Small and medium fabrication shops weld steel frames and brackets in batches and cannot find enough welders. They need a floor-standing six-axis robot arm for gas metal arc welding, delivered with its torch and wire feed, for two-shift work. It is a middle-priced product: cost matters, but not ahead of uptime.

The arm works among spatter, grinding dust and damp. It must hold any pose when power fails. Welding current must never return through the arm. A torch collision must stop the machine. A fitter must be able to find each joint's zero again without measuring the cell, and to change worn cables and hoses without dismantling the arm. The drive cabinet, welding source and gas supply stand apart.

| Target or limit | Value |
|---|---|
| Yearly volume | 400 |
| Payload | 16 kg, centred 150 mm ahead of the tool face and 120 mm off its axis |
| Reach, base axis to wrist centre | 1,611 mm |
| Joint speeds, from the base outward | at least 140°/s for three, 300°/s for two, 550°/s for the last |
| Turn of the base | a full circle |
| Turn of the torch about the tool axis | ±180°, wrist straight or folded |
| Repeatability at the tool face | 0.1 mm |
| Shoulder height above floor | 0.9 to 1.2 m, level with the work |
| Contact with the floor | within a 650 mm circle |
| Mass complete, with torch and wire feed | at most 420 kg, for a shop fork-lift |
| Tool face | ISO 9409-1-50-7-M6 |
| Welding | 250 A at 30% duty, 1.2 mm wire |
| Electrical enclosures | IP54 |
| Supply | 400 V three-phase drives, 24 V control |

# The design

**1. What the payload asks of each joint**

The payload weighs 16 × 9.81 = 157 N. Its centre lies 308 mm ahead of the wrist centre and 120 mm off axis, so 331 mm away. That gives 157 × 0.331 = 52 N m at A4 and A5, and 157 × 0.12 = 19 N m at A6. With the arm stretched level, the payload alone asks 157 × 1.658 = 260 N m of A2. The larger loads below add estimated arm and torch weights and are still to be tested.

| Joint | Load, N m | Joint rating, N m | Motor × ratio, before losses | Speed the motor allows |
|---|---|---|---|---|
| A1 | no gravity load | 1,100 | 11 × 125 = 1,375 | 158°/s |
| A2 | 860 | 1,100 | 1,375 | 158°/s |
| A3 | 253 | 500 | 5 × 125 = 625 | 158°/s |
| A4 | 59 | 63 | 1.3 × 75 = 98 | 416°/s |
| A5 | 62 | 63 | 98 | 416°/s |
| A6 | 19 | 27 | 1.3 × 50 = 65 | 624°/s |

A2 needs no counterbalance. A4 and A5 have almost no static margin.

**2. Reach and working height**

The shoulder stands 260 mm ahead of the base axis, the link arm is 680 mm long, and the wrist centre is 670 mm out and 35 mm down from the elbow: 260 + 680 + √(670² + 35²) = 1,611 mm. Bolted straight to the floor, the shoulder would sit at 675 mm, too low. A 370 mm welded pedestal lifts it to 1,045 mm.

**3. Large joints without visible play**

A planetary gearbox with 3 arcmin of play would let the wrist move 1.4 mm at full reach. A1 to A3 therefore use cycloidal reducers whose own bearings carry the arm. A1 and A2 each have a motor, adapter, pinion and reducer of the same types.

Screw friction carries the torque. Twelve M12 screws at 40 kN on a 116 mm circle hold 12 × 40,000 × 0.058 × 0.15 = 4,200 N m, against a 2,700 N m peak. A3 is closer: 8 × 28,000 × 0.043 × 0.15 = 1,445 N m against 1,250. If tightening scatters by 1.6, 2,610 and 903 N m are left, both too little; friction-raising shims or more screws are to be worked out. A spigot centres each output and one flat-sided pin clocks it; a round pin would fight the spigot.

**4. Wrist motors behind the elbow**

Motors at the wrist would save shafts. But three at 3.6 kg, moved from about 250 mm behind the elbow to the wrist centre, add roughly 98 N m to A2, two fifths of its margin. The cables of A5 and A6 would also have to wind through A4's 700° of travel.

The motors stand behind the elbow and drive two tubes, 25 and 17 mm, and an 8 mm rod inside them. The shafts lie 35 mm below A3, so its pinion crosses above them with about 3 mm to spare. Hollow and flat strain wave reducers keep the wrist 194 mm wide. The rod turns at 615 / 6 × 50 = 5,125 rpm; three needle bearings inside the middle tube shorten its free spans against whirling.

**5. A full turn, and still a hard stop**

A fixed post with two 50 mm buffers leaves only about 325° of turn. Here a lug under the column pushes a steel slide 51 mm either way between the buffers, which gives ±185° plus one degree. The stretched arm at full speed brings an estimated 500 J and 44 kN. The base is ductile iron, with a thick haunch to lead that blow into the foot.

A2's buffers are only 20 mm high. They absorb an estimated 67 J of a possible 386 J. The controller must brake first; after a harder hit, buffer, column and reducer are checked. Before release A2 needs buffers and mounts that take all 386 J and the push of motor and gravity behind it; their size is to be worked out and may cost some travel. A3 has the same buffers; the payload alone brings 0.5 × 16 × 0.99² × 2.72² = 58 J, so they need sizing too.

**6. Cables, hose and stray current**

Power and signal cables lie in a 1,160 mm rolling loop behind the base guard, pass a tunnel in the column, cross the shoulder in 792 mm of conduit and run inside the link arm. An oval collar lets the conduit swing as A2 turns. It still bends to an estimated 58 mm where 85 mm is usual, so this conduit is a wearing part.

A hose through the wrist would need the centre line that the A6 rod occupies. The torch hose therefore arches outside, 1,240 mm between its cuffs. The price is limited wrist movement when folded. The controller frees all of A4 or A6 only with A5 at 0°, and all of A5 with A6 at 90°. The hose's worst bend is an estimated 45 mm where 70 mm is usual.

A 3 mm laminate plate and four bushes insulate the feeder from the forearm. A laminate sleeve insulates the torch from its clamp. A bought collision sensor opens the stop loop.

**7. Finding zero**

Each joint has a capped gauge with a 4 mm bore. At a fixed angle (0° on A1 and A4 to A6, −85.5° on A2, 99° on A3) a setting pin passes through it into a hole or notch in the neighbouring link.

**8. Making 400 a year**

- Column, link arm, forearm, wrist castings and boxes: sand-cast aluminium A356. It keeps the moving mass down, and 400 a year would not repay die-casting tools. The shapes have draft, cored hollows and 3 mm of stock on machined faces.
- Base: sand-cast ductile iron, since it does not move.
- Pedestal: laser-cut S235 plates and a sawn tube, welded; the top is faced and reamed afterwards.
- Guards, lids, feeder bracket and torch bracket: laser-cut sheet, bent or rolled where needed.
- Wrist housing, output drum, pulleys and most torch parts: turned, then drilled or milled where needed.
- Pinions: heat-treated 42CrMo4, hobbed and broached.
- Conduit collar: printed from nylon powder.
- Bought: motors with brakes and resolvers, reducers, bearings, mitre gears, belts, seals, feeder, sensor, swan neck and connectors.

**9. Assembly and service**

1. Fit the A1 reducer and adapter to the column, screw on the base, then add the motor and stop.
2. Fit the A2 drive and link arm.
3. Build the wrist on the forearm from the A4 reducer outward, then add belts, rear motors and the A3 drive. Two hatches give access to the rear belts.
4. Hang the forearm on the link arm; add feeder, torch and connector box.
5. Draw in the harness, close the split grommets and cable entry, then fit guards, side boxes and lids.
6. Bolt the robot to the pedestal with three M20 bolts. Fill grease and oil, test brakes and zero every joint.

**10. Check against the brief**

- Volume: not shown; the processes suit 400 a year, but machine and assembly hours are to be worked out.
- Payload: to be tested; A4 and A5 are the tight joints, and need larger drives if the weighed parts take them past 63 N m.
- Reach: met, 1,611 mm.
- Speeds: met by rating for each joint moving alone, at 156, 330 and 615°/s. With A4 and A5 also at full speed, the A6 motor could need 5,125 + 55 + 55 = 5,235 rpm, just over its 5,200, so the controller must then hold A6 to 610°/s.
- Base turn: met, 370°.
- Torch turn: missed when folded, at about ±165°, where the cuff would meet the wrist housing. Met when straight, ±350°. Before release the torch bracket must grow until cuff and hose clear the housing through ±180°; its length and the hose's path are to be worked out. A5 can bear it: with the torch in place of the 16 kg, it carries about 62 − 52 = 10 N m.
- Repeatability: missed if a point is approached from both sides, otherwise to be tested. The input spline's 0.08 mm per flank gives 2 × 0.08 / 13.5 / 125 = 0.095 mrad, or 0.17 mm at the tool face, 1,769 mm out, when A1 reverses. Seams should be approached from one side. Before release the spline's play must fall below 0.047 mm per flank, with closer pilots to allow it.
- Shoulder height: met, 1,045 mm.
- Floor contact: met, 560 mm.
- Mass: met on estimates; the budget is 329 kg and the pieces add up to about 365 kg, over that budget but under the 420 kg limit.
- Tool face: met, with seven M6 threads and a 6 mm pin hole on a 50 mm circle, a 31.5 mm bore and a 63 mm rim.
- Welding: tip and liner suit 1.2 mm wire; the duty is to be tested; 250 × √0.3 = 137 A continuous runs in 50 mm² and 35 mm² cable.
- IP54, and the arm among spatter, dust and damp: to be tested; lids and box joints have gaskets.
- Supply: met for drives, brakes and resolver board; the wire feeder also needs 42 V, which the welding source must supply; the buyer has yet to confirm it.
- Holding without power: met on estimated loads; the closest is A5, 2 × 75 = 150 N m of brake against 62.
- Stray current and collision stop: provided for, to be tested.
- Zeroing: met, a gauge on every joint.
- Cable change: to be tested; the harness goes in after the arm is built, but its plugs must pass a 46 mm port in the link arm.
- Two-shift life: missed for the shoulder conduit and torch hose, which bend tighter than usual and should wear first; otherwise to be tested. Before release both need wider curves, of at least 85 and 70 mm; their paths are to be worked out and may need more room.
- Cost: not costed; the price of each robot at this volume is to be worked out.

The model does not yet include the changes needed before release: it still has the 20 mm buffers of A2 and A3 and their present mounts, the output screws of A1 to A3 without shims or added screws, the short torch bracket, the spline's 0.08 mm of play, and the tight curves of the shoulder conduit and torch hose.

design.py (build123d, millimetres) builds the pieces and their assembly, and ends with product, the parts list, where each made piece names the folder of its shop programs. Part 1 of 5:

FILE: design.py
"""Six-axis arc welding robot, 16 kg payload, 1611 mm reach, on its pedestal."""

import functools
import math
from bisect import bisect
from contextlib import contextmanager
from dataclasses import dataclass, replace
from itertools import accumulate
from types import SimpleNamespace as Sizes

from build123d import *


# ---------------------------------------------------------------- axes and frames
# In each link's frame x points forward or along the link, y to the robot's left, z up.
STAND_H = 370  # floor to mounting face
SHOULDER_X, SHOULDER_Z = 260, 675
LINK_L = 680
WRIST_DROP = 35
FOREARM_L = 670
FLANGE_X = 158
TIP_X = 525  # the wire leaves the nozzle on the A6 axis
POSE = {"A1": 7, "A2": -128, "A3": 108, "A4": -5, "A5": 124, "A6": 0}
LIMITS = {"A1": (-185, 185), "A2": (-155, 35), "A3": (-130, 154), "A4": (-350, 350), "A5": (-130, 130), "A6": (-350, 350)}
# With the torch fitted, the controller frees a wrist axis's whole range only once another axis stands at this angle.
# Folded, the wrist would wind the hose too short on A4 and swing the torch's cuff into the wrist housing on A6; A5 folds upward with the cuff turned aside.
INTERLOCKS = {"A4": {"A5": 0}, "A5": {"A6": 90}, "A6": {"A5": 0}}

HERE = Location()
TO_X, TO_Y = Rot(0, 90, 0), Rot(-90, 0, 0)  # these turn z toward +x, +y, -x, -y, -z
TO_NX, TO_NY, TO_NZ = Rot(0, -90, 0), Rot(90, 0, 0), Rot(180, 0, 0)
SHOULDER, ELBOW, WRIST_AXIS = Pos(SHOULDER_X, 0, SHOULDER_Z), Pos(LINK_L, 0, 0), Pos(0, 0, -WRIST_DROP)
BASE = Pos(0, 0, STAND_H) * Rot(0, 0, -90)
COLUMN = BASE * Rot(0, 0, POSE["A1"])
LINK = COLUMN * SHOULDER * Rot(0, POSE["A2"], 0)
ARM = LINK * ELBOW * Rot(0, POSE["A3"], 0)
KNUCKLE = ARM * WRIST_AXIS * Pos(FOREARM_L, 0, 0) * Rot(POSE["A4"], 0, 0)
FORK = KNUCKLE * Rot(0, POSE["A5"], 0)
TOOL = FORK * Rot(POSE["A6"], 0, 0)

# ---------------------------------------------------------------- features
PITCH = {3: 0.5, 4: 0.7, 5: 0.8, 6: 1, 8: 1.25, 10: 1.5, 12: 1.75}
TAP_DRILL = {3: 2.5, 4: 3.3, 5: 4.2, 6: 5, 8: 6.8, 10: 8.5, 12: 10.2}
CLEARANCE = {3: 3.4, 4: 4.5, 5: 5.5, 6: 6.6, 8: 9, 10: 11, 12: 13.5}
HEAD = {3: 5.5, 4: 7, 5: 8.5, 6: 10, 8: 13, 10: 16, 12: 18}
HEX_KEY = {3: 2.5, 4: 3, 5: 4, 6: 5, 8: 6, 10: 8, 12: 10}
WASHER = {5: (5.3, 10, 1), 8: (8.4, 16, 1.6), 10: (10.5, 20, 2), 12: (13, 24, 2.5)}  # ISO 7089
STOCK = 3  # machining stock on castings
LEAD_IN = 0.5
SLIP, WIDE_SLIP, PRESS, RING_PRESS = 0.04, 0.12, 0.04, 0.01  # off or onto a shaft's diameter; the last is m5, which takes 7 of a C3 bearing's 8 to 23 microns of play
CLOSE, EASE = 0.01, 0.02  # off the pilots that centre an input spline; off a ground shaft where hubs sit and bearings pass
CUT = Mode.SUBTRACT
STANDING = (Align.CENTER, Align.CENTER, Align.MIN)


def up(z):
    return Pos(0, 0, z)


def spin(angle):
    return Rot(0, 0, angle)


def polar(r, angle):
    return r * math.cos(math.radians(angle)), r * math.sin(math.radians(angle))


def circle(d, count, start=0):
    return [polar(d / 2, start + 360 * k / count) for k in range(count)]


def grid(xs, ys):
    return [(x, y) for x in xs for y in ys]


def outline(corners):
    """A sketch through corners (x, y) or (x, y, radius)."""
    with BuildSketch() as sketch:
        with BuildLine():
            Polyline(*[c[:2] for c in corners], close=True)
        make_face()
        for x, y, r in (c for c in corners if len(c) == 3):
            fillet(sketch.vertices().sort_by_distance((x, y, 0))[0], r)
    return sketch.sketch


def oblong(w, h, r):
    with BuildSketch() as sketch:
        if 2 * r >= min(w, h):
            SlotOverall(max(w, h), min(w, h), rotation=90 * (h > w))
        else:
            RectangleRounded(w, h, r)
    return sketch.sketch


def prism(sketch, z0, z1, at=HERE, mode=Mode.ADD):
    extrude(sketch.moved(at * up(z0)), z1 - z0, dir=at.z_axis.direction, mode=mode)


def tapered(low, high, z0, z1, at=HERE, mode=Mode.ADD):
    loft([low.moved(at * up(z0)), high.moved(at * up(z1))], ruled=True, mode=mode)


def boss(w, h, r, z0, z1, at=HERE, mode=Mode.ADD, draft=2):
    """A rounded block, w by h at z0, that narrows toward z1."""
    lean = abs(z1 - z0) * math.tan(math.radians(draft))
    tapered(oblong(w, h, r), oblong(w - 2 * lean, h - 2 * lean, max(r - lean, 1)), z0, z1, at, mode)


def turned(profile, at=HERE, mode=Mode.ADD):
    """Revolves corners (diameter, z) or (diameter, z, radius) about z."""
    revolve(outline([(d / 2, *rest) for d, *rest in profile]).moved(at * TO_NY), at.z_axis, mode=mode)


def rod(d, z0, z1, at=HERE, mode=Mode.ADD, spots=((0, 0),)):
    with Locations(*[at * Pos(x, y, z0) for x, y in spots]):
        Cylinder(d / 2, z1 - z0, align=STANDING, mode=mode)


def block(x0, x1, y0, y1, z0, z1, at=HERE, mode=Mode.ADD):
    with Locations(at * Pos(x0, y0, z0)):
        Box(x1 - x0, y1 - y0, z1 - z0, align=Align.MIN, mode=mode)


def hexagon(flats, z0, z1, at=HERE, mode=Mode.ADD):
    prism(outline(circle(flats / math.cos(math.pi / 6), 6)), z0, z1, at, mode)


@dataclass
class Feature:
    at: Location  # z points out of the metal, toward the tool

    def on(self, frame):
        return replace(self, at=frame * self.at)


@dataclass
class Seat(Feature):
    """A round face or bore with its floor at z = 0. hole: what is open already; island: what stays; fit: H7, with a lead-in."""

    d: float
    high: float
    hole: float = 0
    fit: bool = False
    island: float = 0

    def cut(self):
        mouth = [(self.d, self.high - LEAD_IN), (self.d + 2 * LEAD_IN, self.high)] if self.fit else [(self.d, self.high)]
        turned([(self.island, 0), (self.d, 0), *mouth, (self.island, self.high)], self.at, CUT)


@dataclass
class Flat(Feature):
    """A face, pocket or slot with its floor at z = 0."""

    w: float
    h: float
    r: float
    high: float

    def cut(self):
        prism(oblong(self.w, self.h, self.r), 0, self.high, self.at, CUT)


@dataclass
class Holes(Feature):
    """Holes with their mouths at z = 0: "drill", "sink" or "bore" (flat floors), "ream" or "tap"."""

    spots: list
    d: float
    depth: float
    kind: str = "drill"
    point: float = 140
    spare: float = 1  # drilled beyond a reamer's depth

    @property
    def pilot(self):
        """The drill, and the depth of its full diameter."""
        if self.kind == "tap":
            return TAP_DRILL[self.d], self.depth + 2 * PITCH[self.d]
        return (self.d - 0.2, self.depth + self.spare) if self.kind == "ream" else (self.d, self.depth)

    def from_behind(self, wall):
        return replace(self, at=self.at * up(-wall) * TO_NZ, spots=[(x, -y) for x, y in self.spots], depth=wall + (3 * PITCH[self.d] if self.kind == "tap" else 0.5))

    def cut(self):
        drill, deep = self.pilot
        step = [(drill, -self.depth), (drill, -deep)] if drill != self.d else []
        point = 0 if self.kind in ("sink", "bore") else drill / 2 / math.tan(math.radians(self.point / 2))
        with BuildPart(mode=Mode.PRIVATE) as hole:
            turned([(0, 0), (self.d, 0), (self.d, -self.depth), *step, (0, -deep - point)])
        add([hole.part.moved(self.at * Pos(x, y)) for x, y in self.spots], mode=CUT)


@dataclass
class Screws(Feature):
    """A set of screws whose heads or washers bear on z = 0, sunk by sink; they pass through grip and hold in what lies below."""

    spots: list
    d: int
    length: int
    grip: float
    sink: float = 0
    kind: str = "Screw"
    washers: bool = False

    @property
    def lift(self):
        return WASHER[self.d][2] if self.washers else 0

    @property
    def through(self):
        seat = WASHER[self.d][1] + 1 if self.washers else HEAD[self.d] + 1
        sinks = [Holes(self.at * up(self.sink), self.spots, seat, self.sink, "sink")] if self.sink else []
        return [*sinks, Holes(self.at, self.spots, CLEARANCE[self.d], self.grip + 0.5)]

    @property
    def tapped(self):
        return Holes(self.at * up(-self.grip), self.spots, self.d, math.ceil(self.length - self.lift - self.grip + 2 * PITCH[self.d]), "tap")


def machined(*features):
    for feature in features:
        feature.cut()


MIDDLE = [(0, 0)]


def set_screw_hole(z, hub, bore, d):
    """Every hub has its key toward +x and its set screw toward +y."""
    return Holes(up(z) * TO_Y * up(hub / 2), MIDDLE, d, (hub - bore) / 2 + 3 * PITCH[d], "tap")


def shaft_flat(z, d):
    return Flat(up(z) * TO_Y * up(d / 2 - FLAT_DEPTH), 20, 7, 3.5, 2)


def key_seat(z, d):
    return Flat(up(z) * TO_X * up(d / 2 - KEY_DEPTH), KEY_L, KEY_W, KEY_W / 2, KEY_DEPTH + 0.5)


def keyed(d):
    return Sizes(shaft=d, key=(KEY_W, KEY_W - KEY_DEPTH))


# ---------------------------------------------------------------- bought drives
FLAT_DEPTH = 0.4
KEY_W, KEY_L, KEY_DEPTH = 3, 8, 1.8  # DIN 6885 A; a brake's 2 N m on the thinnest shaft: 67 MPa
KEY_RELIEF = 3  # a blind keyway ends in a groove this wide, where the broach drops its chips and the grinding wheel runs out
BELT_SETTING = 1.5  # each way: the A4 and A5 motors shift in their slots to take the belts on and to tension them
BIG_MOTOR = Sizes(name="Main motor", frame=155, length=202, spigot=130, pcd=165, screw=10, screw_l=35, lug=14, shaft=32, shaft_l=45, key=(10, 3), cap=15, kg=14, shift=0, fit=CLOSE,
                  plug="M23", sockets=[(116, 0), (168, 0)], exit=TO_NX, rating="3.8 kW, 11 N m, 3300 rpm, 6.5 A, brake 22 N m, FKM shaft seal")
MOTOR_SEAL, MOTOR_SEAL_Z = (35, 45, 4), 1  # the main motor's flange shuts the reducer's grease room, so it is ordered with a seal
ELBOW_MOTOR = Sizes(name="Elbow motor", frame=126, length=156, spigot=110, pcd=130, screw=8, screw_l=25, lug=12, shaft=24, shaft_l=40, key=(8, 3), cap=16, kg=8.5, shift=0, fit=CLOSE,
                    plug="M23", sockets=[(75, 0), (125, 0)], exit=TO_NX, rating="1.7 kW, 5 N m, 3300 rpm, 3.5 A, brake 10 N m")
WRIST_MOTOR = Sizes(name="Wrist motor", frame=76, length=200, spigot=60, pcd=75, screw=5, screw_l=20, lug=8, shaft=14, shaft_l=30, key=(5, 2), cap=0, kg=3.6, shift=BELT_SETTING, fit=SLIP,
                    plug="M17", sockets=[(135, -15), (135, 15)], exit=TO_NZ, rating="0.7 kW, 1.3 N m, 5200 rpm, 1.8 A, brake 2 N m")
LOBES = 125
BIG_GEAR = Sizes(name="Main reducer", out=150, race=176, spigot=190, ring=226, pilot=130, seat=34, high=68, levels=(10, 23, 47, 60), pins=164, pin=2.4, throw=0.45,
                 cam=62, finger=20, fingers=116, kg=16, rating="1100 N m", ports=[polar(40, 90)], dowel_angle=0)
ELBOW_GEAR = Sizes(name="Elbow reducer", out=110, race=134, spigot=144, ring=174, pilot=110, seat=28, high=56, levels=(9, 19, 38, 48), pins=124, pin=1.8, throw=0.35,
                   cam=50, finger=14, fingers=86, kg=8, rating="500 N m", ports=circle(56, 2, 112.5), dowel_angle=22.5)
ECCENTRIC_D = 40
# Each output cage is centred by its spigot and clocked by one flat-sided pin, which is pressed into the casting and slides into the cage; friction carries the torque
OUTPUT_PIN, PIN_HOLE_DEPTH, PIN_POSITION, HUB_POSITION = Sizes(name="Output pin", d=8, play=SLIP, high=9, flats=2.6, shank=6, deep=9), 10, 0.08, 0.1
# The input spline takes 0.075 of offset, and its three pilots leave 0.07 at their limits; the play is 0.33 arcmin at the joint
SPLINE_M, SPLINE_TEETH, SPLINE_Z, SPLINE_PLAY = 1.5, 18, (22, 42), 0.08  # the play comes off each flank of the pinion
SPLINE_NOSE, SPLINE_LEAD = 23, 2  # the ends of both sets of teeth are chamfered to their roots
SPLINE_D = SPLINE_M * (SPLINE_TEETH + 2)
A4_GEAR = Sizes(name="A4 reducer", flange=115, flange_t=9, body=90, depth=27.5, floor=27.5, teeth=63, out=76, out_z=21, ratio=80, kg=2, stub=0, rating="hollow unit 25, 80 to 1, 63 N m")
A5_GEAR = Sizes(name="A5 reducer", flange=118, flange_t=7, body=94, depth=23, floor=14.5, teeth=81, out=84, out_z=20, ratio=80, kg=2.4, stub=17, rating="flat unit 32, 80 to 1, 89 N m")
A6_GEAR = Sizes(name="A6 reducer", flange=95, flange_t=8, body=76, depth=9, floor=6.5, teeth=63, out=64, out_z=28, ratio=50, kg=1.2, stub=10, rating="flat unit 25, 50 to 1, 27 N m")
A4_GEAR.case = Screws(up(A4_GEAR.flange_t), circle(102, 12), 4, 20, A4_GEAR.flange_t)
A5_GEAR.case = Screws(up(A5_GEAR.flange_t), circle(106, 16, 11.25), 4, 16, A5_GEAR.flange_t)
A6_GEAR.case = Screws(up(A6_GEAR.flange_t), circle(86, 12, 15), 3, 16, A6_GEAR.flange_t)
A4_GEAR.output = Screws(up(A4_GEAR.out_z + 10), circle(57, 12), 4, 16, 10)
A5_RING = circle(72, 18, 2)
A5_GEAR.output = Screws(up(A5_GEAR.out_z + 18), [p for k, p in enumerate(A5_RING) if k % 9], 5, 25, 18)
A6_GEAR.output = Screws(up(A6_GEAR.out_z + 7), circle(50, 8, 22.5), 4, 16, 7, sink=5)
A5_DOWELS, PULL_DOWEL, PULL_THREAD = A5_RING[::9], (6, 24), Holes(HERE, MIDDLE, 4, 6, "tap")  # ISO 8735: a screw draws them, and the fork comes off
PULL_NOSE = Sizes(name="Flat-sided pull dowel", d=PULL_DOWEL[0] + EASE - SLIP, long=7, flats=1.9)  # the second one only clocks the fork
BEARINGS = {"6005": (25, 47, 12), "6903": (17, 30, 7), "6900": (10, 22, 6), "698": (8, 19, 6), "6807": (35, 47, 7), "3807": (35, 47, 10)}
SEATS = {size: d for size, (_, d, _) in BEARINGS.items()}  # H7: only the inner rings are pressed
FLOAT, WAVE_H = 0.5, 1.5  # room at a floating ring, and for a wave washer, which pushes the way its shaft's mitre gear does
WAVES = {"Sleeve wave washer": (24.7, 29.6, 0.4, 45), "Cartridge wave washer": (17.8, 21.6, 0.3, 30)}  # bore, outside, thickness, newtons
CIRCLIPS = {17: Sizes(t=1, groove=16.2, slot=1.1, lug=3.8, back=2.3, eye=1.7, wide=3.4, gap=3.3, grams=0.8),
            25: Sizes(t=1.2, groove=23.9, slot=1.3, lug=4.4, back=3, eye=2, wide=4, gap=4.2, grams=1.8)}  # DIN 471
NEEDLE, CUP_PRESS = (8, 12, 12), 0.05  # HK0812-2RS, sealed and greased for life; its thin cup is oversize until it is pressed in
SEALS = {"Sleeve seal": (17, 25, 4), "Tube seal": (8, 12, 3), "Cartridge seal": (13, 19, 3), "Elbow input seal": (ECCENTRIC_D, 52, 7)}
SEAL_LAND = Sizes(hrc=52, depth=0.5, beyond=1.5)  # DIN 3760: a shaft is hard under a lip and a little to either side
O_RINGS = {"O-ring": (32, 1.5), "Sleeve O-ring": (52, 2)}  # both are squeezed by a fifth
BIG_MITRE = Sizes(name="A5 mitre gear", teeth=32, face=8, bore=17, hub=30, back=37, collar=22, screw=5, screw_z=32, recess=23)
SMALL_MITRE = Sizes(name="A6 mitre gear", teeth=20, face=6, bore=10, hub=20, back=26, collar=15, screw=4, screw_z=21.5, recess=0)
ROD_MITRE = Sizes(**vars(SMALL_MITRE) | {"name": "A6 mitre pinion", "bore": 8})
MITRE_M, RECESS_Z, SHIM_T = 1.5, SMALL_MITRE.back + 1, 0.5  # the shim is picked to set the mesh
WHEEL_SCREW = Screws(up(RECESS_Z - 2) * TO_NZ, MIDDLE, 6, 10, 2.5, kind="Button screw")  # holds the A5 wheel on its stub
BELT_PITCH, BELT_W, BELT_LAND, BELT_BACK = 5, 9, 0.57, 1.1  # HTD 5M
GROOVE_W, GROOVE_DEPTH, PULLEY_FACE, RIM_T = 3.4, 2.3, 11, 1.5
MOTOR_TEETH, SHAFT_TEETH, WRIST_TEETH = 32, 30, 24

# Each main drive has its frame on the reducer's output face, with z toward the motor.
A1_Z, A2_Y, A3_Y = 314, -75, -106
A1_DRIVE = up(A1_Z)
A2_DRIVE = Pos(0, A2_Y, 0) * TO_Y
A3_DRIVE = Pos(0, A3_Y, 0) * TO_Y
PILOT_H = 2
ADAPTER_D, ADAPTER_T, ADAPTER_GRIP, BIG_MOTOR_Z = 230, 16, 6, 124
ARM_SIDE = 50
ELBOW_MOTOR_Z = ARM_SIDE - A3_Y
# At 17.9 kN each: 130 MPa under the washers and 6700 N m by friction; 4200 N m if tightening scatters by 1.6
BIG_GEAR.case = Screws(up(BIG_GEAR.high + ADAPTER_GRIP), circle(208, 24), 8, 60, BIG_GEAR.high + ADAPTER_GRIP - BIG_GEAR.seat, sink=ADAPTER_T + 2 - ADAPTER_GRIP, washers=True)
BIG_GEAR.output = Screws(TO_NZ * up(24), circle(BIG_GEAR.fingers, 12, 15), 12, 45, 24, washers=True)  # at 40 kN each: 130 MPa under the washers, 4200 N m by friction
ELBOW_GEAR.case = Screws(up(ELBOW_GEAR.seat) * TO_NZ, circle(160, 12, 15), 6, 40, ELBOW_GEAR.high - ELBOW_GEAR.seat)
ELBOW_GEAR.output = Screws(TO_NZ * up(23), circle(ELBOW_GEAR.fingers, 8), 10, 40, 23, washers=True)  # at 28 kN each: 130 MPa, 1450 N m
for gear in (BIG_GEAR, ELBOW_GEAR):
    gear.pin_seat = Holes(spin(gear.dowel_angle) * Pos(gear.fingers / 2, 0), MIDDLE, OUTPUT_PIN.shank, OUTPUT_PIN.deep + 2, "ream")
for motor in (BIG_MOTOR, ELBOW_MOTOR, WRIST_MOTOR):
    motor.screws = Screws(up(motor.lug), circle(motor.pcd, 4, 45), motor.screw, motor.screw_l, motor.lug)
BIG_MOTOR.screws.washers = WRIST_MOTOR.screws.washers = True
SHAFT_SHOULDER = 4  # a motor shaft's collar, ahead of the flange

# ---------------------------------------------------------------- pedestal and base
# For each kN m the pedestal's top tilts 0.2 mrad, and its welds see 13 MPa
PLATE_T, FLOOR_PLATE_D, STAND_TUBE_D, TOP_CORNER_R, TOP_SIDE_R = 20, 560, 190, 284, 238
STAND_WALL, STAND_HOLE, ANCHORS = 20, 120, circle(360, 8, 22.5)
GUSSET_T, GUSSET_L, GUSSET_H, GUSSET_TOE, GUSSET_SNIPE = 12, 140, 110, 12, 16
GUSSETS = [spin(120 * k + s * 20) * Pos(STAND_TUBE_D / 2, GUSSET_T / 2, -PLATE_T) * TO_NY for k in range(3) for s in (-1, 1)]  # either side of each bolt
FOOT_H, FOOT_CORNER_R, FOOT_SIDE_R, FOOT_CORNER_ANGLE = 36, 290, 224, 12
FOOT_BOLTS, FOOT_PINS, BOLT_SEAT_Z = circle(500, 3), [polar(254, 10), polar(254, 110)], 22
FOOT_SLOPE_R, FOOT_TIP_H, FOOT_DIMPLES = 238, 24, circle(456, 3, -20)  # the corners fall away outside this radius
FOOT_PIN = Sizes(d=18, play=EASE, high=9, flats=6.3, shank=12, deep=12)  # one round and one flat-sided pin locate the foot
DRAINS = [p for k, p in enumerate(circle(330, 12, 5)) if k not in (4, 6)]  # none at the loop holder and the haunch
PORTAL_X, PORTAL_FRONT, PORTAL_Y, PORTAL_TOP = -240, -212, 105, 378
HAUNCH_X, HAUNCH_Z, HAUNCH_R, HAUNCH_TOE_R = -174, 120, 60, 30  # behind the guard, it leads the A1 stop's blow from the portal into the foot
GUARD_R, GUARD_T, GUARD_Z, GUARD_LAP, GUARD_BEND_R, GUARD_END = 215, 1.5, (38, 393), 3, 3, -225
GUARD_NOTCH = (-193, 381)  # the stop lug passes behind this x and above this z
SEAM_SCREWS = Screws(Pos(GUARD_R, 0, 0) * TO_X, [(-121, 0), (-298, 0)], 6, 10, 2 * GUARD_T, kind="Button screw")
GUARD_SCREWS = {s: Screws(Pos(-219, s * (PORTAL_Y + GUARD_T), 200) * Rot(-90 * s, 0, 0), grid([0], [-115, 115]), 6, 10, GUARD_T, kind="Button screw") for s in (1, -1)}
STRIP_W, STRIP_T, STRIP_Z = 12, 8, (100, 320)
STRIP_X = math.sqrt((GUARD_R - 2 * GUARD_T) ** 2 - (STRIP_W / 2) ** 2)
CONDUIT_D, LOOP_D, HOLDER_H, LOOP_R = 43, 36, 37, 176
HOLDER_SCREWS = Screws(up(5), grid([-20, 20], [0]), 6, 16, 5)
CLIP_BORE, CLIP_H = 31, 22
CLIP_SCREWS = replace(HOLDER_SCREWS, d=5, length=10, kind="Button screw")
BASE_HOLDER = spin(125) * Pos(LOOP_R, 0, FOOT_H + 8) * spin(-90)

# A1 stop: a lug under the disc drags a slide against either buffer, one degree past the range
# The stretched arm brings 500 J at full speed, or 44 kN after 27 mm of buffer: 470 MPa in the slide, 150 in the bracket, 105 on the lug
STOP = Pos(PORTAL_X, 0, 360) * TO_NX * spin(-90)  # on the buffers' level; x across, y up, z rearward
BUFFER = Sizes(name="Buffer", d=30, high=20, thread=8, stud=8)
A1_BUFFER = Sizes(name="A1 buffer", d=50, high=50, thread=10, stud=16)
BUFFER_HOLE = Holes(HERE, MIDDLE, BUFFER.thread, BUFFER.stud + 3, "tap")
LUG_R, LUG_W, LUG_H = (224, 262), 24, 13
FINGER_W, FINGER_T, FINGER_HEAD = 24, 56, (20, 35)  # its head reaches forward over the portal
SLIDE_W, SLIDE_T, SLIDE_Y, SLIDE_PLAY = 140, 14, (-38, 4), 0.3  # a greased bar in the portal's groove; the lug pushes a third of its length above it
STOP_TRAVEL = round(polar(LUG_R[1], LIMITS["A1"][1] + 1 - 180)[1] + (LUG_W + FINGER_W) / 2)
STOP_GAP = 2 * (STOP_TRAVEL + A1_BUFFER.high) + FINGER_W
STOP_WALL, STOP_Y, STOP_H = 20, (-74, 28), FINGER_T + 12
STOP_W = STOP_GAP + 2 * STOP_WALL  # to take stock buffers
STOP_SCREWS = Screws(up(STOP_H - 16), grid(range(-88, 89, 44), [-57]), 12, 70, STOP_H - 16, sink=16)
STOP_BUFFERS = [Pos(-s * STOP_GAP / 2, 0, FINGER_T / 2) * Rot(0, 90 * s, 0) for s in (1, -1)]
DRAIN = Pos(0, 114, A1_Z - 15) * TO_Y  # lets the A1 reducer's old grease out

BOX = Pos(PORTAL_X, 0, 160) * TO_NX * spin(-90)  # x across, y up, z rearward
BOX_W, BOX_H, BOX_DEEP, BOX_WALL, BOX_FLOOR, LID_T = 300, 240, 57, 10, 7, 3
GASKET_T, GASKET_GAP, JOINT_T, JOINT_GAP = 2, 1.4, 1, 0.8  # foam under the lids and rubber between the boxes, free and squeezed
BOX_SCREWS = Screws(up(BOX_FLOOR), grid([-92, 92], [-85, 85]), 6, 16, BOX_FLOOR)
LID_Z, LID_SPLIT, RAIL_W, RAIL_T, LID_ROW = BOX_DEEP + GASKET_GAP, -55, 24, 11, range(-135, 136, 90)  # a rail lies behind the split
LID_SCREWS = Screws(up(LID_Z + LID_T), grid([-145, 145], [33]) + grid(LID_ROW, [LID_SPLIT + RAIL_W / 4, 115]), 4, 10, LID_T + GASKET_GAP, kind="Button screw")
PANEL_SCREWS = replace(LID_SCREWS, spots=grid(LID_ROW, [LID_SPLIT - RAIL_W / 4, -115]))
FITTINGS = {"Current socket": 30, "Gas coupling": 12, "Control socket": 16, "Data socket": 20, "Breather": 16, "Wire coupling": 16}  # their holes
PANEL_SOCKETS, PANEL_Y, LID_BREATHER = {"Current socket": 8, "Gas coupling": -26, "Control socket": 44}, -88, (0, 20)
# Plugs and lugs pass the open window under the lid. Then a split frame closes round the cables, is screwed down from inside, seals them and earths their screens
ENTRY, ENTRY_W, ENTRY_H, ENTRY_WINDOW, ENTRY_FLANGE = Pos(0, 56, 0), 128, 76, (104, 62), 4
ENTRY_T = BOX_FLOOR + ENTRY_FLANGE
ENTRY_SCREWS = Screws(up(ENTRY_T), grid([-58, 58], [-28, 28]), 5, 12, ENTRY_FLANGE)
GROMMETS = {"current": (22, -20, 12), "gas": (-24, -20, 6), "control": (42, -20, 7.5), "star": (-42, -20, 6),
            **{f"X{k + 1}": (16 * (k % 3) - 42, 4 + 18 * (k // 3), d) for k, d in enumerate((9, 9, 8.5, 7.5, 7.5, 7.5))},
            **{f"J{6 - k}": (42 - 16 * (k % 3), 4 + 18 * (k // 3), 5.5) for k in range(6)}}  # place and bore
SIDE_W, SIDE_H, SIDE_DEEP, SIDE_WALL, SIDE_FLOOR = 142, 164, 59, 8, 6
SIDE_BOX = {s: Pos(-228, s * (BOX_W / 2 + JOINT_GAP), 198) * Rot(-90 * s, 0, 0) for s in (1, -1)}
SIDE_SCREWS = Screws(up(SIDE_FLOOR), grid([-50, -26], [-66, 66]), 5, 16, SIDE_FLOOR + JOINT_GAP)
SIDE_LID_SCREWS = replace(LID_SCREWS, at=up(SIDE_DEEP + LID_SCREWS.grip), spots=grid([-50, 50], [-79, 79]) + grid([-67, 67], [0]))
PASSAGE = Flat(Pos(-42, 0, -1), 38, 112, 10, SIDE_FLOOR + 4)
MOTOR_SOCKET, MODULE_W, MODULE_BACK = Pos(-SIDE_W / 2, 0, 29) * TO_NX, 14.65, 14
SOCKET_SCREWS = Screws(up(4), grid([-16, 16], [-65, 65]), 4, 10, 4, kind="Button screw")  # bulkhead housing, size 24B
SOCKET_HOLE = Flat(MOTOR_SOCKET * up(-10), 35, 112, 4, 10)
DATA_SOCKET, BOX_BREATHER = Pos(-SIDE_W / 2, 54, 40) * TO_NX, Pos(-SIDE_W / 2, -54, 40) * TO_NX
BOARD = Pos(26, 0, SIDE_FLOOR + 30)
BOARD_W, BOARD_H, BOARD_T = 68, 142, 1.6
BOARD_SCREWS = Screws(up(BOARD_T), grid([-17, 29], [-66, 66]), 3, 6, BOARD_T)
EARTH_SCREW = Screws(up(1.6), MIDDLE, 6, 10, 1.6, kind="Button screw")  # its wire leaves along x
BOX_EARTHS = [Pos(-118, -30, BOX_FLOOR) * spin(90), Pos(-124, -96, BOX_FLOOR)]

# ---------------------------------------------------------------- column
DISC_D, DISC_Z, DISC_RIM, PAD_Z = 540, 397, 11, 418
RING_D, RING_Y, WEB_Y = 264, (-71, 17), (-32, -8)
BOWL_D, BOWL_BORE, BOWL_BEAD = 294, 240, Pos(44, 138)
BAND_FOOT, BLEND_R = Pos(207, -15, DISC_Z + DISC_RIM + 1.5) * Rot(0, 2.2, 0), 14  # on the disc's sloping top
BAND_SOLE, BAND_ANKLE, BAND_LEAN = (39, 138), (22, 125), Pos(7.5, -2)  # thickness and width below and above the blend, which also wraps the band's heel
BARS = [(73, 130), (-150, -95)]  # pads for the fork-lift pockets
TUNNEL = up(400) * spin(140) * Rot(17, 0, 0)
TUNNEL_R, TUNNEL_D, TUNNEL_BORE, TUNNEL_MOUTH = 181, 70, 56, 50
UNDER_HOLDER = spin(72) * Pos(LOOP_R, 0, DISC_Z) * spin(78) * TO_NZ  # turned inward, the way the loop arrives as it winds round the column
DISC_HOLDER = spin(201) * Pos(192, 0, PAD_Z + 2) * spin(79) * Rot(0, -10, 0)  # in line with the mouth of the tunnel
# The controller brakes A2 before its stops. A buffer takes 67 J, an overrun of the loaded arm at 65 degrees a second; after a harder one buffer, column and reducer are checked
STOP_LUG_T, STOP_LUG_Y, A2_STOP_R, A2_STOP_Y = 28, -79, 114, -95
EAR_R, EAR_TOP, EAR_ROOT_R, EAR_BACK = (105, 131), -111, 8, (30, 130)  # each ear runs out along the ring as a buttress; its root sees 110 MPa at the 31 kN of drive and gravity
A2_BUFFERS = [SHOULDER * Rot(0, limit - s, 0) * Pos(A2_STOP_R, A2_STOP_Y, s * (STOP_LUG_T / 2 + BUFFER.high)) * Rot(90 + 90 * s, 0, 0) for limit, s in zip(LIMITS["A2"], (1, -1))]
COLUMN_HOLES = grid([88, 116], [-200, 200]) + grid([-136, -108], [-212, 212])

# An axis is mastered with its gauge's cap off: a setting pin passes the gauge and enters a hole in the other link at this angle
MASTERING = {"A1": 0, "A2": -85.5, "A3": 99, "A4": 0, "A5": 0, "A6": 0}
GAUGE_STUD, SETTING_PIN = 10, 4
BIG_GAUGE = Sizes(name="Gauge cartridge", d=26, collar=10, thread=20, top=21, floor=25.5, length=28)
SMALL_GAUGE = Sizes(name="Wrist gauge", d=17, collar=3, thread=12, top=8.5, floor=12, length=13)
GAUGE_HOLE, PIN_WAY, ZERO_HOLE = Holes(HERE, MIDDLE, 8, GAUGE_STUD + 1, "tap"), Holes(HERE, MIDDLE, SETTING_PIN + 1, 24), Holes(HERE, MIDDLE, SETTING_PIN, 6, "ream", spare=0.2)
ZERO_PLATE_T = 3  # on A2, A3 and A5 the hole is in a steel plate, which is set when the robot is first measured
ZERO_SCREWS = Screws(up(ZERO_PLATE_T), grid([9, 18], [0]), 3, 8, ZERO_PLATE_T)
ZERO_ARM_W, ZERO_ARM_SCREWS = 14, replace(ZERO_SCREWS, spots=grid([-42, -30], [0]))  # A2's plate reaches out from the stop lug
A1_MARK, A2_MARK_R, A3_MARK_R = spin(196) * Pos(245, 0, 0), 153.5, 139
COLUMN_GAUGES = [SHOULDER * Rot(0, MASTERING["A2"], 0) * Pos(A2_MARK_R, -54, 0) * Rot(0, -MASTERING["A2"], 0) * TO_Y, A1_MARK * up(PAD_Z + 2)]
COLUMN_EARTH = Pos(-132, -178, PAD_Z) * spin(135)

# ---------------------------------------------------------------- link arm
LINK_INNER, LINK_PARTING, LINK_WALL = -138, -150, 14
LINK_HUBS = (182, 150)
LINK_HALF = ((120, 76), (590, 66))  # half the width, at two places along it
LINK_BACK = [(-100, -166), (0, -206), (90, -246), (200, -268), (350, -269), (500, -255), (620, -233), (700, -203), (770, -168)]
LINK_EARTH = Pos(565, -248, 28) * TO_NY
ELBOW_FACE_Y = -194
# The bead follows an arc that lies off the hub's centre, so it rises from a point to its blunt end; its section is given as radius and y
BEAD_ANGLE, BEAD_OFFSET, BEAD_SWEEP, BEAD_END_R = 137, 24, 80, 3
BEAD_SECTION = [(60, -162), (83, -140, 6), (58, -98)]
# The A2 stop lug stands on the hub, behind the column's ring; its sections are given as reach, y and thickness
STOP_LUG_ROOT, STOP_LUG = 55, [(86, LINK_INNER, STOP_LUG_T + 2), (132, -110, STOP_LUG_T + 1), (131, STOP_LUG_Y, STOP_LUG_T - 1)]
# The harness runs inside the link arm. At each hub it passes a port with a grommet, and lies over a sunk cover that shuts the hub's screws in
HUB_COVER_T, HUB_COVER_RIM, GROMMET_L = 5, 4, 12
SHOULDER_COVER = Sizes(name="Shoulder cover", at=TO_NY, d=162, pocket=145, seat=170, port=54, port_z=205, grommet="Shoulder grommet", grommet_x=87, bore=CONDUIT_D, squeeze=0.8)
ELBOW_COVER = Sizes(name="Elbow cover", at=ELBOW * TO_NY * spin(180), d=129, pocket=112, seat=173, port=46, port_z=202, grommet="Elbow grommet", grommet_x=78, bore=CLIP_BORE, squeeze=1.0)
WEAR_COLLAR_BORE, WEAR_COLLAR_SWING, WEAR_COLLAR_WALL, WEAR_COLLAR_L, WEAR_COLLAR_H = 48, 52, 7, 26, 40
WEAR_COLLAR_SCREWS = replace(CLIP_SCREWS, spots=grid([22, 42], [0]))
SHOULDER_COVER.clamp, SHOULDER_COVER.clamp_screws = Pos(-59, 28, HUB_COVER_T) * spin(-18), WEAR_COLLAR_SCREWS
ELBOW_COVER.clamp, ELBOW_COVER.clamp_screws = up(HUB_COVER_T), CLIP_SCREWS
HUB_COVERS = (SHOULDER_COVER, ELBOW_COVER)
A2_ZERO = Pos(A2_MARK_R, STOP_LUG_Y, 0) * TO_Y
A3_STOP_R, A3_STOP_Y, A3_BLOCK, A3_BLOCK_Y, A3_LUG_W = 125, -97, 36, -82, 34
A3_ZERO = Pos(LINK_L - A3_MARK_R, A3_BLOCK_Y, 0) * TO_Y

# ---------------------------------------------------------------- forearm
ARM_REAR, ARM_FRONT = -90, 385
# x, lowest z, highest z, half width, fullness
ARM_ROWS = [(-84, -176, 104, 45, 4.5), (-60, -174, 103, 45, 4.5), (-20, -142, 98, 45, 4), (30, -115, 88, 45, 3.6), (100, -101, 58, 47, 3), (190, -92, 29, 50, 2.3),
            (265, -88, 18, 52, 2), (298, -91, 21, 56, 2), (332, -103, 33, 68, 2), (360, -105, 35, 70, 2), (388, -105, 35, 70, 2)]
ARM_ROOM = [(-70, -160, 88, 33, 4), (-20, -128, 84, 33, 4), (30, -103, 75, 33, 3.6), (100, -91, 47, 37, 3), (190, -83, 20, 41, 2.3), (265, -79, 9, 43, 2), (330, -83, 13, 48, 2), (400, -84, 14, 49, 2)]
ARM_PILOT = 104
CASE_H, CASE_W, CASE_R, CASE_FLOOR, CASE_STEP = 286, 92, 28, 10, -40  # the belt housing, about the wrist axis
MOTOR_PITCH, NEAR_MOTOR_X, FAR_MOTOR_X = 92.5, -135, -170
CASE = WRIST_AXIS * Pos(ARM_REAR, 0, 0) * TO_NX  # x up, z rearward
CASE_LOW, CASE_HIGH = ARM_REAR - NEAR_MOTOR_X, ARM_REAR - FAR_MOTOR_X
WRIST_MOTORS = {"A4": Pos(-MOTOR_PITCH, 0, CASE_LOW), "A5": Pos(MOTOR_PITCH, 0, CASE_HIGH), "A6": up(CASE_HIGH)}
CASE_SCREWS = [Screws(up(CASE_LOW), grid([-48.5], [-38.5, 38.5]), 6, 55, CASE_LOW), Screws(up(CASE_HIGH), grid([MOTOR_PITCH / 2], [-38.5, 38.5]), 6, 90, CASE_HIGH)]
CASE_DOWELS = grid([-132, 132], [0])
BELT_WINDOWS = [Pos(x, 44, z - 22) * TO_Y for x, z in ((-83, CASE_LOW), (83, CASE_HIGH))]  # to lead each belt on and feel its tension
HATCH_W, HATCH_H = 64, 42
HATCH_SCREWS = Screws(up(LID_T), grid([0], [-16, 16]), 4, 10, LID_T, kind="Button screw")
ELBOW_MOTOR_AT = A3_DRIVE * up(ELBOW_MOTOR_Z) * spin(45)
A3_BUFFERS = [Rot(0, 180 - limit + s, 0) * Pos(A3_STOP_R, A3_STOP_Y, -s * (A3_BLOCK / 2 + BUFFER.high)) * Rot(90 - 90 * s, 0, 0) for limit, s in zip(LIMITS["A3"], (1, -1))]
ARM_GAUGE = Pos(0, -30, 0) * TO_Y * Pos(*polar(A3_MARK_R, 180 - MASTERING["A3"]))
ARM_HOLDER = Pos(215, -8, 36) * spin(100)
ARM_EARTH = Pos(-15, 24, 112) * TO_Y * spin(180)
# A plate and four bushes insulate the feeder and its bracket from the arm, so that no welding current can return through it
ARM_TOP, INSULATION_T, DECK_T = 124, 3, 5
DECK_Z = ARM_TOP + INSULATION_T
DECK_BUSH = Sizes(d=11, long=7, flange=18, t=2)
DECK_SCREWS = Screws(up(DECK_Z + DECK_T + DECK_BUSH.t), grid([-55, 25], [-12, 12]), 8, 25, INSULATION_T + DECK_T + DECK_BUSH.t, washers=True)
FEEDER_X, FEEDER_Y, FEEDER_TOP = (-170, 68), (-30, 158), 292
TAIL_X, TAIL_W, TAIL_H, LIP_H = -385, 60, 70, 34
WIRE_EYE_D, WIRE_EYE_DROP = FITTINGS["Wire coupling"], 22  # the live wire passes in an insulating coupling and conduit
WIRE_EYE = Pos(TAIL_X, 0, DECK_Z + TAIL_H - WIRE_EYE_DROP) * TO_NX
LIP_SCREWS = Screws(Pos(FEEDER_X[1], 0, DECK_Z - 16) * TO_X, grid([0], [22, 102]), 5, 8, 3, kind="Button screw")
FEEDER_SCREWS = Screws(up(DECK_Z + DECK_T + 3), grid([FEEDER_X[0] - 9], [-15, 15]), 5, 8, 3, kind="Button screw")
WIRE_Z = 202
HOSE_SOCKET, WIRE_INLET = Pos(FEEDER_X[1] + 12, 0, WIRE_Z) * TO_X, Pos(FEEDER_X[0] - 12, 0, WIRE_Z) * TO_NX
BUNDLE_CLIP = Pos(-45, 84, DECK_Z) * TO_NZ

# Shafts and pulleys, along z from the forearm's rear face
# The A5 tube runs in two ball bearings and its pulley's, and carries the A6 rod in three needle bearings, the rear one deep enough to keep the rod from whirling
A4_TUBE, A5_TUBE, A6_ROD, CROSS_D, CROSS_BODY = (25, 19), (17, NEEDLE[1]), NEEDLE[0], 10, SEALS["Cartridge seal"][0]
NEEDLE_DEPTHS, NEEDLE_WAY = (140, 30, 300), 124  # two go into the honed tube from the front, and one from the rear, where the bore begins wider
MOTOR_RIM = 19  # a motor pulley's teeth begin this far ahead of the motor's flange
A4_TEETH_Z = CASE_LOW - MOTOR_RIM - PULLEY_FACE
A5_TEETH_Z = CASE_HIGH - MOTOR_RIM - PULLEY_FACE
A4_PULLEY_END = A4_TEETH_Z + PULLEY_FACE
A4_END, A5_END, A6_END = A4_PULLEY_END - 0.5, 38, 49.5
A4_SCREW_Z, A5_SCREW_Z, A6_SCREW_Z = 7, 32.5, 44
PULLEY_HUB, COUPLING_D, COUPLING_Z = 38, 26, 39
# The A5 pulley has a double-row bearing of its own in the belt housing. Its front row bears close behind the belt, so the tube takes only the torque
A5_HUB_Z, A5_BEARING_Z = A4_PULLEY_END + 1, A5_TEETH_Z + PULLEY_FACE + 1.5
A5_JOURNAL, A5_PULLEY_END = BEARINGS["3807"][0] + 2 * RING_PRESS, A5_BEARING_Z + BEARINGS["3807"][2]  # the thin aluminium journal gives half of its oversize
CENTRE_Z = ARM_REAR - FOREARM_L

# ---------------------------------------------------------------- wrist
WRIST_D, WRIST_L, A4_SEAT = 140, 88, 77  # the wrist housing, from the forearm's front face
WRIST = WRIST_AXIS * Pos(ARM_FRONT, 0, 0) * TO_X
WRIST_SCREWS = Screws(up(WRIST_L), circle(129, 20, 9), 5, 100, WRIST_L)
GAUGE_ARM, GAUGE_ARM_T, A4_MARK_Z = Pos(0, WRIST_D / 2 - 2, 0) * TO_Y * spin(-90), 8, 102  # it holds the A4 gauge over the drum; x forward
GAUGE_ARM_SCREWS = Screws(up(GAUGE_ARM_T), grid([24, 40], [0]), 5, 16, GAUGE_ARM_T)
WRIST_GAUGE = Pos(A4_MARK_Z, 0, GAUGE_ARM_T)
WRIST_PLUG = Pos(WRIST_D / 2 - 2.5, 0, 22) * TO_X  # shows whether the A4 reducer leaks
A4_HUB_L, A4_GRIP = 14, 30
NECK_X = -145  # the knuckle's rear face
DRUM_D, DRUM_SKIRT = 118, 6
DRUM_L = FOREARM_L + NECK_X - ARM_FRONT - A4_SEAT - A4_GEAR.out_z
NECK = Pos(NECK_X, 0, 0) * TO_X
NECK_SCREWS = Screws(up(10), circle(105, 12, 15), 5, 20, 10)
NECK_ROWS = [(-138, -45, 45, 45, 2), (-122, -37, 37, 42, 2.2), (-100, -33, 33, 39, 2.4), (-60, -33, 33, 37, 2.4), (-12, -33, 33, 35, 2.4)]
SLEEVE_D, SLEEVE_FLANGE, SLEEVE_FLANGE_T = 56, 80, 6

SLEEVE_SCREWS = Screws(TO_NZ * up(SLEEVE_FLANGE_T), circle(68, 4, 45), 4, 16, SLEEVE_FLANGE_T)
SLEEVE_GROOVE_D, SLEEVE_GROOVE_Z = 52.8, (12, 14.7)  # its O-ring shuts the oil bath at the rear
GEAR_WAY, GEAR_WAY_END = 53, -14  # bored with the sleeve's seat, for the A5 mitre gear to pass and run in
A5_SEAT_Y, KNUCKLE_END = 52, -55
KNUCKLE_BARREL = [(0, KNUCKLE_END - 4), (97, KNUCKLE_END - 4), (102, -46, 5), (74, -27, 22), (92, 2, 40), (98, 22, 12), (120, 31, 4), (120, A5_SEAT_Y + 4), (0, A5_SEAT_Y + 4)]
A5_DRIVE = Pos(0, A5_SEAT_Y, 0) * TO_Y
NOSE_BEARING_X, NOSE_X = 31, 47
A5_MARK = Rot(0, -28, 0) * Pos(69, 0, 0) * TO_Y
KNUCKLE_GAUGE, A5_ZERO = A5_MARK * up(41), Pos(A5_MARK.position) * TO_Y * up(86) * spin(90)
KNUCKLE_PLUGS = [Pos(-85, s * 35, 0) * Rot(-90 * s, 0, 0) for s in (1, -1)]  # fill and drain the mitre gears' oil bath
PAD_L, PAD_W, PAD_T, PAD_FLOOR = 32, 24, 10, 31  # the fork meets a pad one degree past either end of its range
A5_PADS = [way * Pos(-72, 0, PAD_FLOOR) for way in (HERE, TO_NZ)]
CHEEK_IN, CHEEK_OUT, COVER_T = -57, -84, 14
CHEEK_R, CHEEK_END_R, CHEEK_L = 55, 40, 88
DRIVE_CHEEK_Y = A5_SEAT_Y + A5_GEAR.out_z
DRIVE_CHEEK_OUT, DRIVE_CHEEK_R = 96, 60
CROSS_X, POCKET_Y = 85, -68
A6_SEAT_X = 118
A6_DRIVE = Pos(A6_SEAT_X, 0, 0) * TO_X
CARTRIDGE_D, CARTRIDGE_Z, CARTRIDGE_END, COLLAR_D, O_RING_Z = 35, SMALL_MITRE.back + SHIM_T, 70, 38.5, 39  # it slides in up to its collar
CARTRIDGES = [Pos(x, 0, 0) * TO_NY * spin(90) for x in (0, CROSS_X)]
CARTRIDGE_SCREW = Screws(up(47) * TO_X * up(CARTRIDGE_D / 2 + 10), MIDDLE, 5, 16, 10, sink=24)
WRIST_TEETH_Z, WRIST_HUB_END, WRIST_KEY_Z, WRIST_SCREW_Z = 72.5, 92.5, 80, 88.8
ROLLER_D, ROLLER_THROW = 22, 2.5  # half a turn of the tensioner takes up 0.6 of belt
ROLLER = TO_NY * Pos(CROSS_X / 2, WRIST_TEETH * BELT_PITCH / (2 * math.pi) + BELT_BACK + ROLLER_D / 2 - ROLLER_THROW, -POCKET_Y)
ROLLER_SCREW = Screws(up(10), MIDDLE, 4, 16, 10, sink=5)
COVER = Pos(0, CHEEK_OUT, 0) * TO_NY
COVER_SCREWS = Screws(up(9), [(-40, 0), (10, 39), (10, -39), (70, 32), (70, -32), (118, 0)], 4, 16, 9, sink=COVER_T - 9)
FORK_GAUGE = Pos(FLANGE_X - 9, 36, 0) * spin(-40) * TO_NX * up(62)  # it points at a notch in the tool flange
CHEEK_PLUGS = [Rot(0, -68, 0) * Pos(r - 3, y, 0) * TO_X for r, y in ((DRIVE_CHEEK_R, 82), (CHEEK_R, -73))]  # to the A5 reducer, and to the belt's pocket
YOKE_PLUGS = [Pos(103, 0, 0) * Rot(a, 0, 0) * up(45) for a in (-28, 152)]  # fill and drain the second mitre pair's oil bath
FLANGE_T = FLANGE_X - A6_SEAT_X - A6_GEAR.out_z
FLANGE_PCD, FLANGE_BORE, FLANGE_RIM = 50, 31.5, 63  # ISO 9409-1-50-7-M6

# ---------------------------------------------------------------- torch
MOUNT = Pos(FLANGE_X, 0, 0) * TO_X
LOAD_CENTRE = (120, 0, 150)  # of the rated load, from the flange's face
MOUNT_D, MOUNT_T, SENSOR_END = 94, 18, 122
SENSOR_SCREWS = Screws(up(MOUNT_T + 8), circle(FLANGE_PCD, 4, 45), 6, 35, MOUNT_T + 8)
SENSOR_PLUG = up(32) * spin(205) * TO_X * up(MOUNT_D / 2)
BAR_W, BAR_T, BAR_R, BAR_HEEL, BAR_SHORT = 46, 8, 12, 26, 25  # 200 N at the nozzle: 100 MPa
BAR_SCREWS = Screws(up(SENSOR_END + BAR_T), grid([-14, 14], [0]), 6, 16, BAR_T)
NECK_BEND, NECK_R, NECK_D, NECK_BORE = 22.5, 80, 16, 8
CONDUCTOR_D, JACKET_BORE, JACKET_SHORT = 12.5, 14, 5  # insulation keeps the jacket dead
NECK_CUFF_D, NECK_CUFF_END, NECK_COLLAR = 18, 22, (-7, -3)
INDEX_PIN, INDEX_SPOT = (3, 10), [(-11, 0)]  # it clocks the neck
NECK_BACK, NECK_RUN, NECK_OUT, NOZZLE_L = 25, 94, 52, 53
NOZZLE = Pos(TIP_X, 0, 0) * Rot(0, 90 + 2 * NECK_BEND, 0) * up(-NOZZLE_L)
TORCH = NOZZLE * up(-NECK_OUT) * Rot(0, -NECK_BEND, 0) * up(-NECK_RUN)  # z toward the tip, x toward the A6 axis
CLAMP_Z, CLAMP_BORE = (-58, -26), 38  # machine torches clamp on 38 mm
CLAMP_OUTLINE = [(48, -20, 3), (48, 20, 3), (14, 30, 3), (-14, 30, 3), (-34, 14, 3), (-34, -14, 3), (-14, -30, 3), (14, -30, 3)]
CLAMP_SCREWS = Screws(up(CLAMP_Z[0] - BAR_T) * TO_NZ, grid([38], [-11, 11]), 6, 16, BAR_T)
PINCH_SCREW = Screws(Pos(-26, 12, sum(CLAMP_Z) / 2) * TO_Y, MIDDLE, 5, 25, 13, sink=14)
SLIT_W = 2
CUFF_L, CUFF_Z, CUFF_SEAT = 120, CLAMP_Z[0] - 4, 24
HOLDER_STUD, TIP_BACK, LINER_COLLAR = 12, 21, 2
BUSH_THREAD, NOZZLE_THREAD, FINE_PITCH = 12, 18, 1  # the nozzle unscrews to free the contact tip


# ---------------------------------------------------------------- flowing bodies
def section(x, z0, z1, half, n):
    """An oval across x; n is 2 for an ellipse and more for a fuller one. It leans in from y = 0, for draft."""
    mid, tall, edges = (z0 + z1) / 2, (z1 - z0) / 2, []
    for wide in (half, -half):
        lean = 0.02 * half
        turns = [k * math.pi / 400 for k in range(401)]
        rise = [math.sin(t) ** (2 / n) if 0 < k < 400 else 0 for k, t in enumerate(turns)]
        fine = [Vector(x, wide * r, mid + (tall - lean * r) * math.copysign(abs(math.cos(t)) ** (2 / n), math.cos(t))) for t, r in zip(turns, rise)]
        run = [0, *accumulate((b - a).length for a, b in zip(fine, fine[1:]))]
        spots = [(bisect(run, s := run[-1] * k / 12) - 1, s) for k in range(1, 12)]
        points = [fine[0], *(fine[i] + (fine[i + 1] - fine[i]) * ((s - run[i]) / (run[i + 1] - run[i])) for i, s in spots), fine[-1]]
        ways = [Vector(0, way * wide, -lean).normalized() * (run[-1] / 12) for way in (1, -1)]
        edges.append(Edge.make_spline(points, ways, parameters=list(range(13)), scale=False))
    return Wire(edges)


def flowing(rows, count=24):
    """A smooth solid through rows, lofted at even steps on curves that never overshoot them."""
    rates = [[(v - u) / (b[0] - a[0]) for u, v in zip(a, b)] for a, b in zip(rows, rows[1:])]
    slopes = [rates[0], *([2 * p * q / (p + q) if p * q > 0 else 0 for p, q in zip(a, b)] for a, b in zip(rates, rates[1:])), rates[-1]]
    sections = []
    for i in range(count):
        x = rows[0][0] + i * (rows[-1][0] - rows[0][0]) / (count - 1)
        k = min(bisect([r[0] for r in rows], x), len(rows) - 1) - 1
        h = rows[k + 1][0] - rows[k][0]
        t = (x - rows[k][0]) / h
        sections.append(section(*[(1 + 2 * t) * (1 - t) ** 2 * a + t * (1 - t) ** 2 * h * p + t * t * (3 - 2 * t) * b + t * t * (t - 1) * h * q
                                  for a, b, p, q in zip(rows[k], rows[k + 1], slopes[k], slopes[k + 1])]))
    return Solid.make_loft(sections)


def lying_barrel(profile, x0, x1):
    """A round body along x whose ends, at x0 and x1, have draft above and below z = 0."""
    with BuildPart() as barrel:
        turned(profile, TO_X * spin(90))
        prism(outline([(x0, 0), (x0 + 2, -90), (x1 - 2, -90), (x1, 0), (x1 - 2, 90), (x0 + 2, 90)]), -90, 90, TO_NY, Mode.INTERSECT)
    return barrel.part


def casting(form, hollow, features):
    """A casting's outer form, less its cores, machined."""
    with BuildPart() as piece:
        add(form)
        if hollow:
            add(hollow, mode=CUT)
        machined(*features)
    return piece.part


def lathe_piece(profile, *features):
    with BuildPart() as piece:
        turned(profile)
        machined(*features)
    return piece.part


def plate(sketch, thickness, *holes):
    """holes: (diameter, places)"""
    with BuildPart() as piece:
        prism(sketch, 0, thickness)
        for d, spots in holes:
            rod(d, 0, thickness, mode=CUT, spots=spots)
    return piece.part


def disc(d):
    with BuildSketch() as sketch:
        Circle(d / 2)
    return sketch.sketch


# ---------------------------------------------------------------- pedestal and base
def foot_outline(grow=0, corner_r=FOOT_CORNER_R, side_r=FOOT_SIDE_R):
    ends = [polar(corner_r + grow, 120 * k + s * FOOT_CORNER_ANGLE) for k in range(4) for s in (-1, 1)]
    with BuildSketch() as sketch:
        with BuildLine():
            for k in range(3):
                ThreePointArc(ends[2 * k], polar(corner_r + grow, 120 * k), ends[2 * k + 1])
                ThreePointArc(ends[2 * k + 1], polar(side_r + grow, 120 * k + 60), ends[2 * k + 2])
        make_face()
        fillet(sketch.vertices(), 24 + grow)
    return sketch.sketch


def make_floor_plate():
    return plate(disc(FLOOR_PLATE_D), PLATE_T, (22, ANCHORS), (STAND_HOLE, MIDDLE))


def make_pedestal_tube():
    with BuildPart() as tube:
        rod(STAND_TUBE_D, 0, STAND_H - 2 * PLATE_T)
        Hole(STAND_TUBE_D / 2 - STAND_WALL)
    return tube.part


def make_pedestal_gusset():
    """Its inner corner is cut off to clear the tube's weld."""
    return plate(outline([(0, -GUSSET_SNIPE), (0, -GUSSET_H), (GUSSET_TOE, -GUSSET_H), (GUSSET_L, -GUSSET_TOE), (GUSSET_L, 0), (GUSSET_SNIPE, 0)]), GUSSET_T)


TOP_STOCK = 2  # the top is faced and reamed after welding
TOP_PINS = Holes(up(PLATE_T), FOOT_PINS, FOOT_PIN.shank, FOOT_PIN.deep + 2, "ream")
TOP_TOOLING = Holes(up(PLATE_T + TOP_STOCK), grid([-160, 160], [-30, 30]), 8, PLATE_T + TOP_STOCK + 1)  # it is screwed down by these on the mill


def pedestal_top_blank(thickness=PLATE_T + TOP_STOCK):
    return plate(foot_outline(0, TOP_CORNER_R, TOP_SIDE_R), thickness, (22, FOOT_BOLTS), (STAND_HOLE, MIDDLE))


def make_pedestal_top():
    with BuildPart() as top:
        add(pedestal_top_blank(PLATE_T))
        machined(TOP_PINS, TOP_TOOLING)
    return top.part


@functools.cache
def base_form():
    with BuildPart() as base:
        tapered(foot_outline(), foot_outline(-2), -STOCK, FOOT_H)
        fillet(base.edges().group_by(Axis.Z)[-1], 3)
        turned([(2 * FOOT_SLOPE_R, FOOT_H), (2 * FOOT_CORNER_R, FOOT_TIP_H), (2 * FOOT_CORNER_R, FOOT_H + 1), (2 * FOOT_SLOPE_R, FOOT_H + 1)], spin(60), CUT)
        for x, y in FOOT_DIMPLES:
            turned([(0, -1.5), (12, -1.5), (16, 0), (0, 0)], Pos(x, y, FOOT_H), CUT)
        turned([(0, 30), (290, 30), (290, FOOT_H - 1), (248, FOOT_H + 2, 16), (228, A1_Z - 6, 14), (176, A1_Z - 5, 3), (172, A1_Z + PILOT_H + STOCK), (0, A1_Z + PILOT_H + STOCK)])
        side = outline([(PORTAL_X - STOCK, -STOCK), (HAUNCH_X + HAUNCH_TOE_R, -STOCK), (HAUNCH_X + HAUNCH_TOE_R, FOOT_H), (HAUNCH_X, FOOT_H, HAUNCH_TOE_R),
                        (PORTAL_FRONT, HAUNCH_Z, HAUNCH_R), (PORTAL_FRONT, PORTAL_TOP, 6), (PORTAL_X - STOCK, PORTAL_TOP)])
        prism(side, -PORTAL_Y, PORTAL_Y, TO_NY)  # the portal, for boxes, guard and stop
        boss(66, 36, 8, -10, 0, BASE_HOLDER)
    return base.part


@functools.cache
def base_hollow():
    roof = A1_Z - BIG_GEAR.output.grip - STOCK
    with BuildPart() as cores:
        turned([(0, -40), (394, -40), (398, -STOCK), (394, 23, 8), (268, 23, 8), (264, -STOCK), (228, -STOCK), (208, roof, 14), (0, roof)])
        prism(oblong(ENTRY_W + 4, ENTRY_H + 4, 9), -40, 10, BOX * ENTRY)
    return cores.part


A1_SEATS = replace(BIG_GEAR.output, sink=STOCK + 2).through[0].on(A1_DRIVE)  # spot faces in the roof, for the washers
BASE_CUTS = [
    *[Flat(Pos(x, 0, 0) * TO_NZ, 300, 600, 5, STOCK) for x in (165, -115)],
    Seat(A1_DRIVE * up(PILOT_H), 200, STOCK), Seat(A1_DRIVE, BIG_GEAR.out, PILOT_H, fit=True),
    Holes(A1_DRIVE, BIG_GEAR.output.spots, CLEARANCE[12], BIG_GEAR.output.grip + 1), BIG_GEAR.pin_seat.on(A1_DRIVE), Holes(A1_DRIVE, BIG_GEAR.ports, 5, 14), A1_SEATS,
    *[Seat(Pos(*polar(264, 120 * k), BOLT_SEAT_Z), 114, FOOT_H - BOLT_SEAT_Z) for k in range(3)],
    Holes(TO_NZ, FOOT_BOLTS, 22, FOOT_H + 1), Holes(TO_NZ, [(x, -y) for x, y in FOOT_PINS], 18, FOOT_H + 1, "ream"),
    Flat(Pos(PORTAL_X, 0, 182) * TO_NX, 420, 260, 32, STOCK), BOX_SCREWS.tapped.on(BOX), replace(STOP_SCREWS.tapped, depth=PORTAL_FRONT - PORTAL_X + 4).on(STOP),
    Flat(STOP * Pos(0, sum(SLIDE_Y) / 2, -SLIDE_T), 2 * PORTAL_Y + 30, SLIDE_Y[1] - SLIDE_Y[0] + 2 * SLIDE_PLAY, 10, SLIDE_T),
]
BASE_JIG = [Holes(up(FOOT_H), DRAINS, 8, 15), HOLDER_SCREWS.tapped.on(BASE_HOLDER), *[s.tapped for s in GUARD_SCREWS.values()],
            ZERO_HOLE.on(A1_MARK * up(PORTAL_TOP)), Holes(DRAIN, MIDDLE, TAP_DRILL[8], 76), Holes(DRAIN, MIDDLE, 8, 14, "tap")]


def make_base_frame():
    return casting(base_form(), base_hollow(), BASE_CUTS + BASE_JIG)


def guard_turn(r):
    """The angle from the seam at which a shell of outer radius r bends out into its flange."""
    return 180 - math.degrees(math.asin((PORTAL_Y + GUARD_T + GUARD_BEND_R) / (r + GUARD_BEND_R)))


def guard_shell(r, side):
    turn = guard_turn(r)
    bend_x = polar(r + GUARD_BEND_R, turn)[0]
    with BuildPart() as shell:
        with BuildSketch(Plane.XY.offset(GUARD_Z[0])):
            with BuildLine():
                for radius, y in ((r, PORTAL_Y + GUARD_T), (r - GUARD_T, PORTAL_Y)):
                    ThreePointArc(polar(radius, -side * GUARD_LAP), (0, side * radius), polar(radius, side * turn))
                    TangentArc((bend_x, side * y), polar(radius, side * turn), tangent=(1, 0))
                    Line((bend_x, side * y), (GUARD_END, side * y))
                Line(polar(r, -side * GUARD_LAP), polar(r - GUARD_T, -side * GUARD_LAP))
                Line((GUARD_END, side * PORTAL_Y), (GUARD_END, side * (PORTAL_Y + GUARD_T)))
            make_face()
        extrude(amount=GUARD_Z[1] - GUARD_Z[0], dir=(0, 0, 1))
        block(GUARD_END, GUARD_NOTCH[0], -GUARD_R, GUARD_R, GUARD_NOTCH[1], GUARD_Z[1], mode=CUT)
        machined(*SEAM_SCREWS.through, *GUARD_SCREWS[side].through)
    return shell.part


def make_left_guard():
    return guard_shell(GUARD_R, 1)
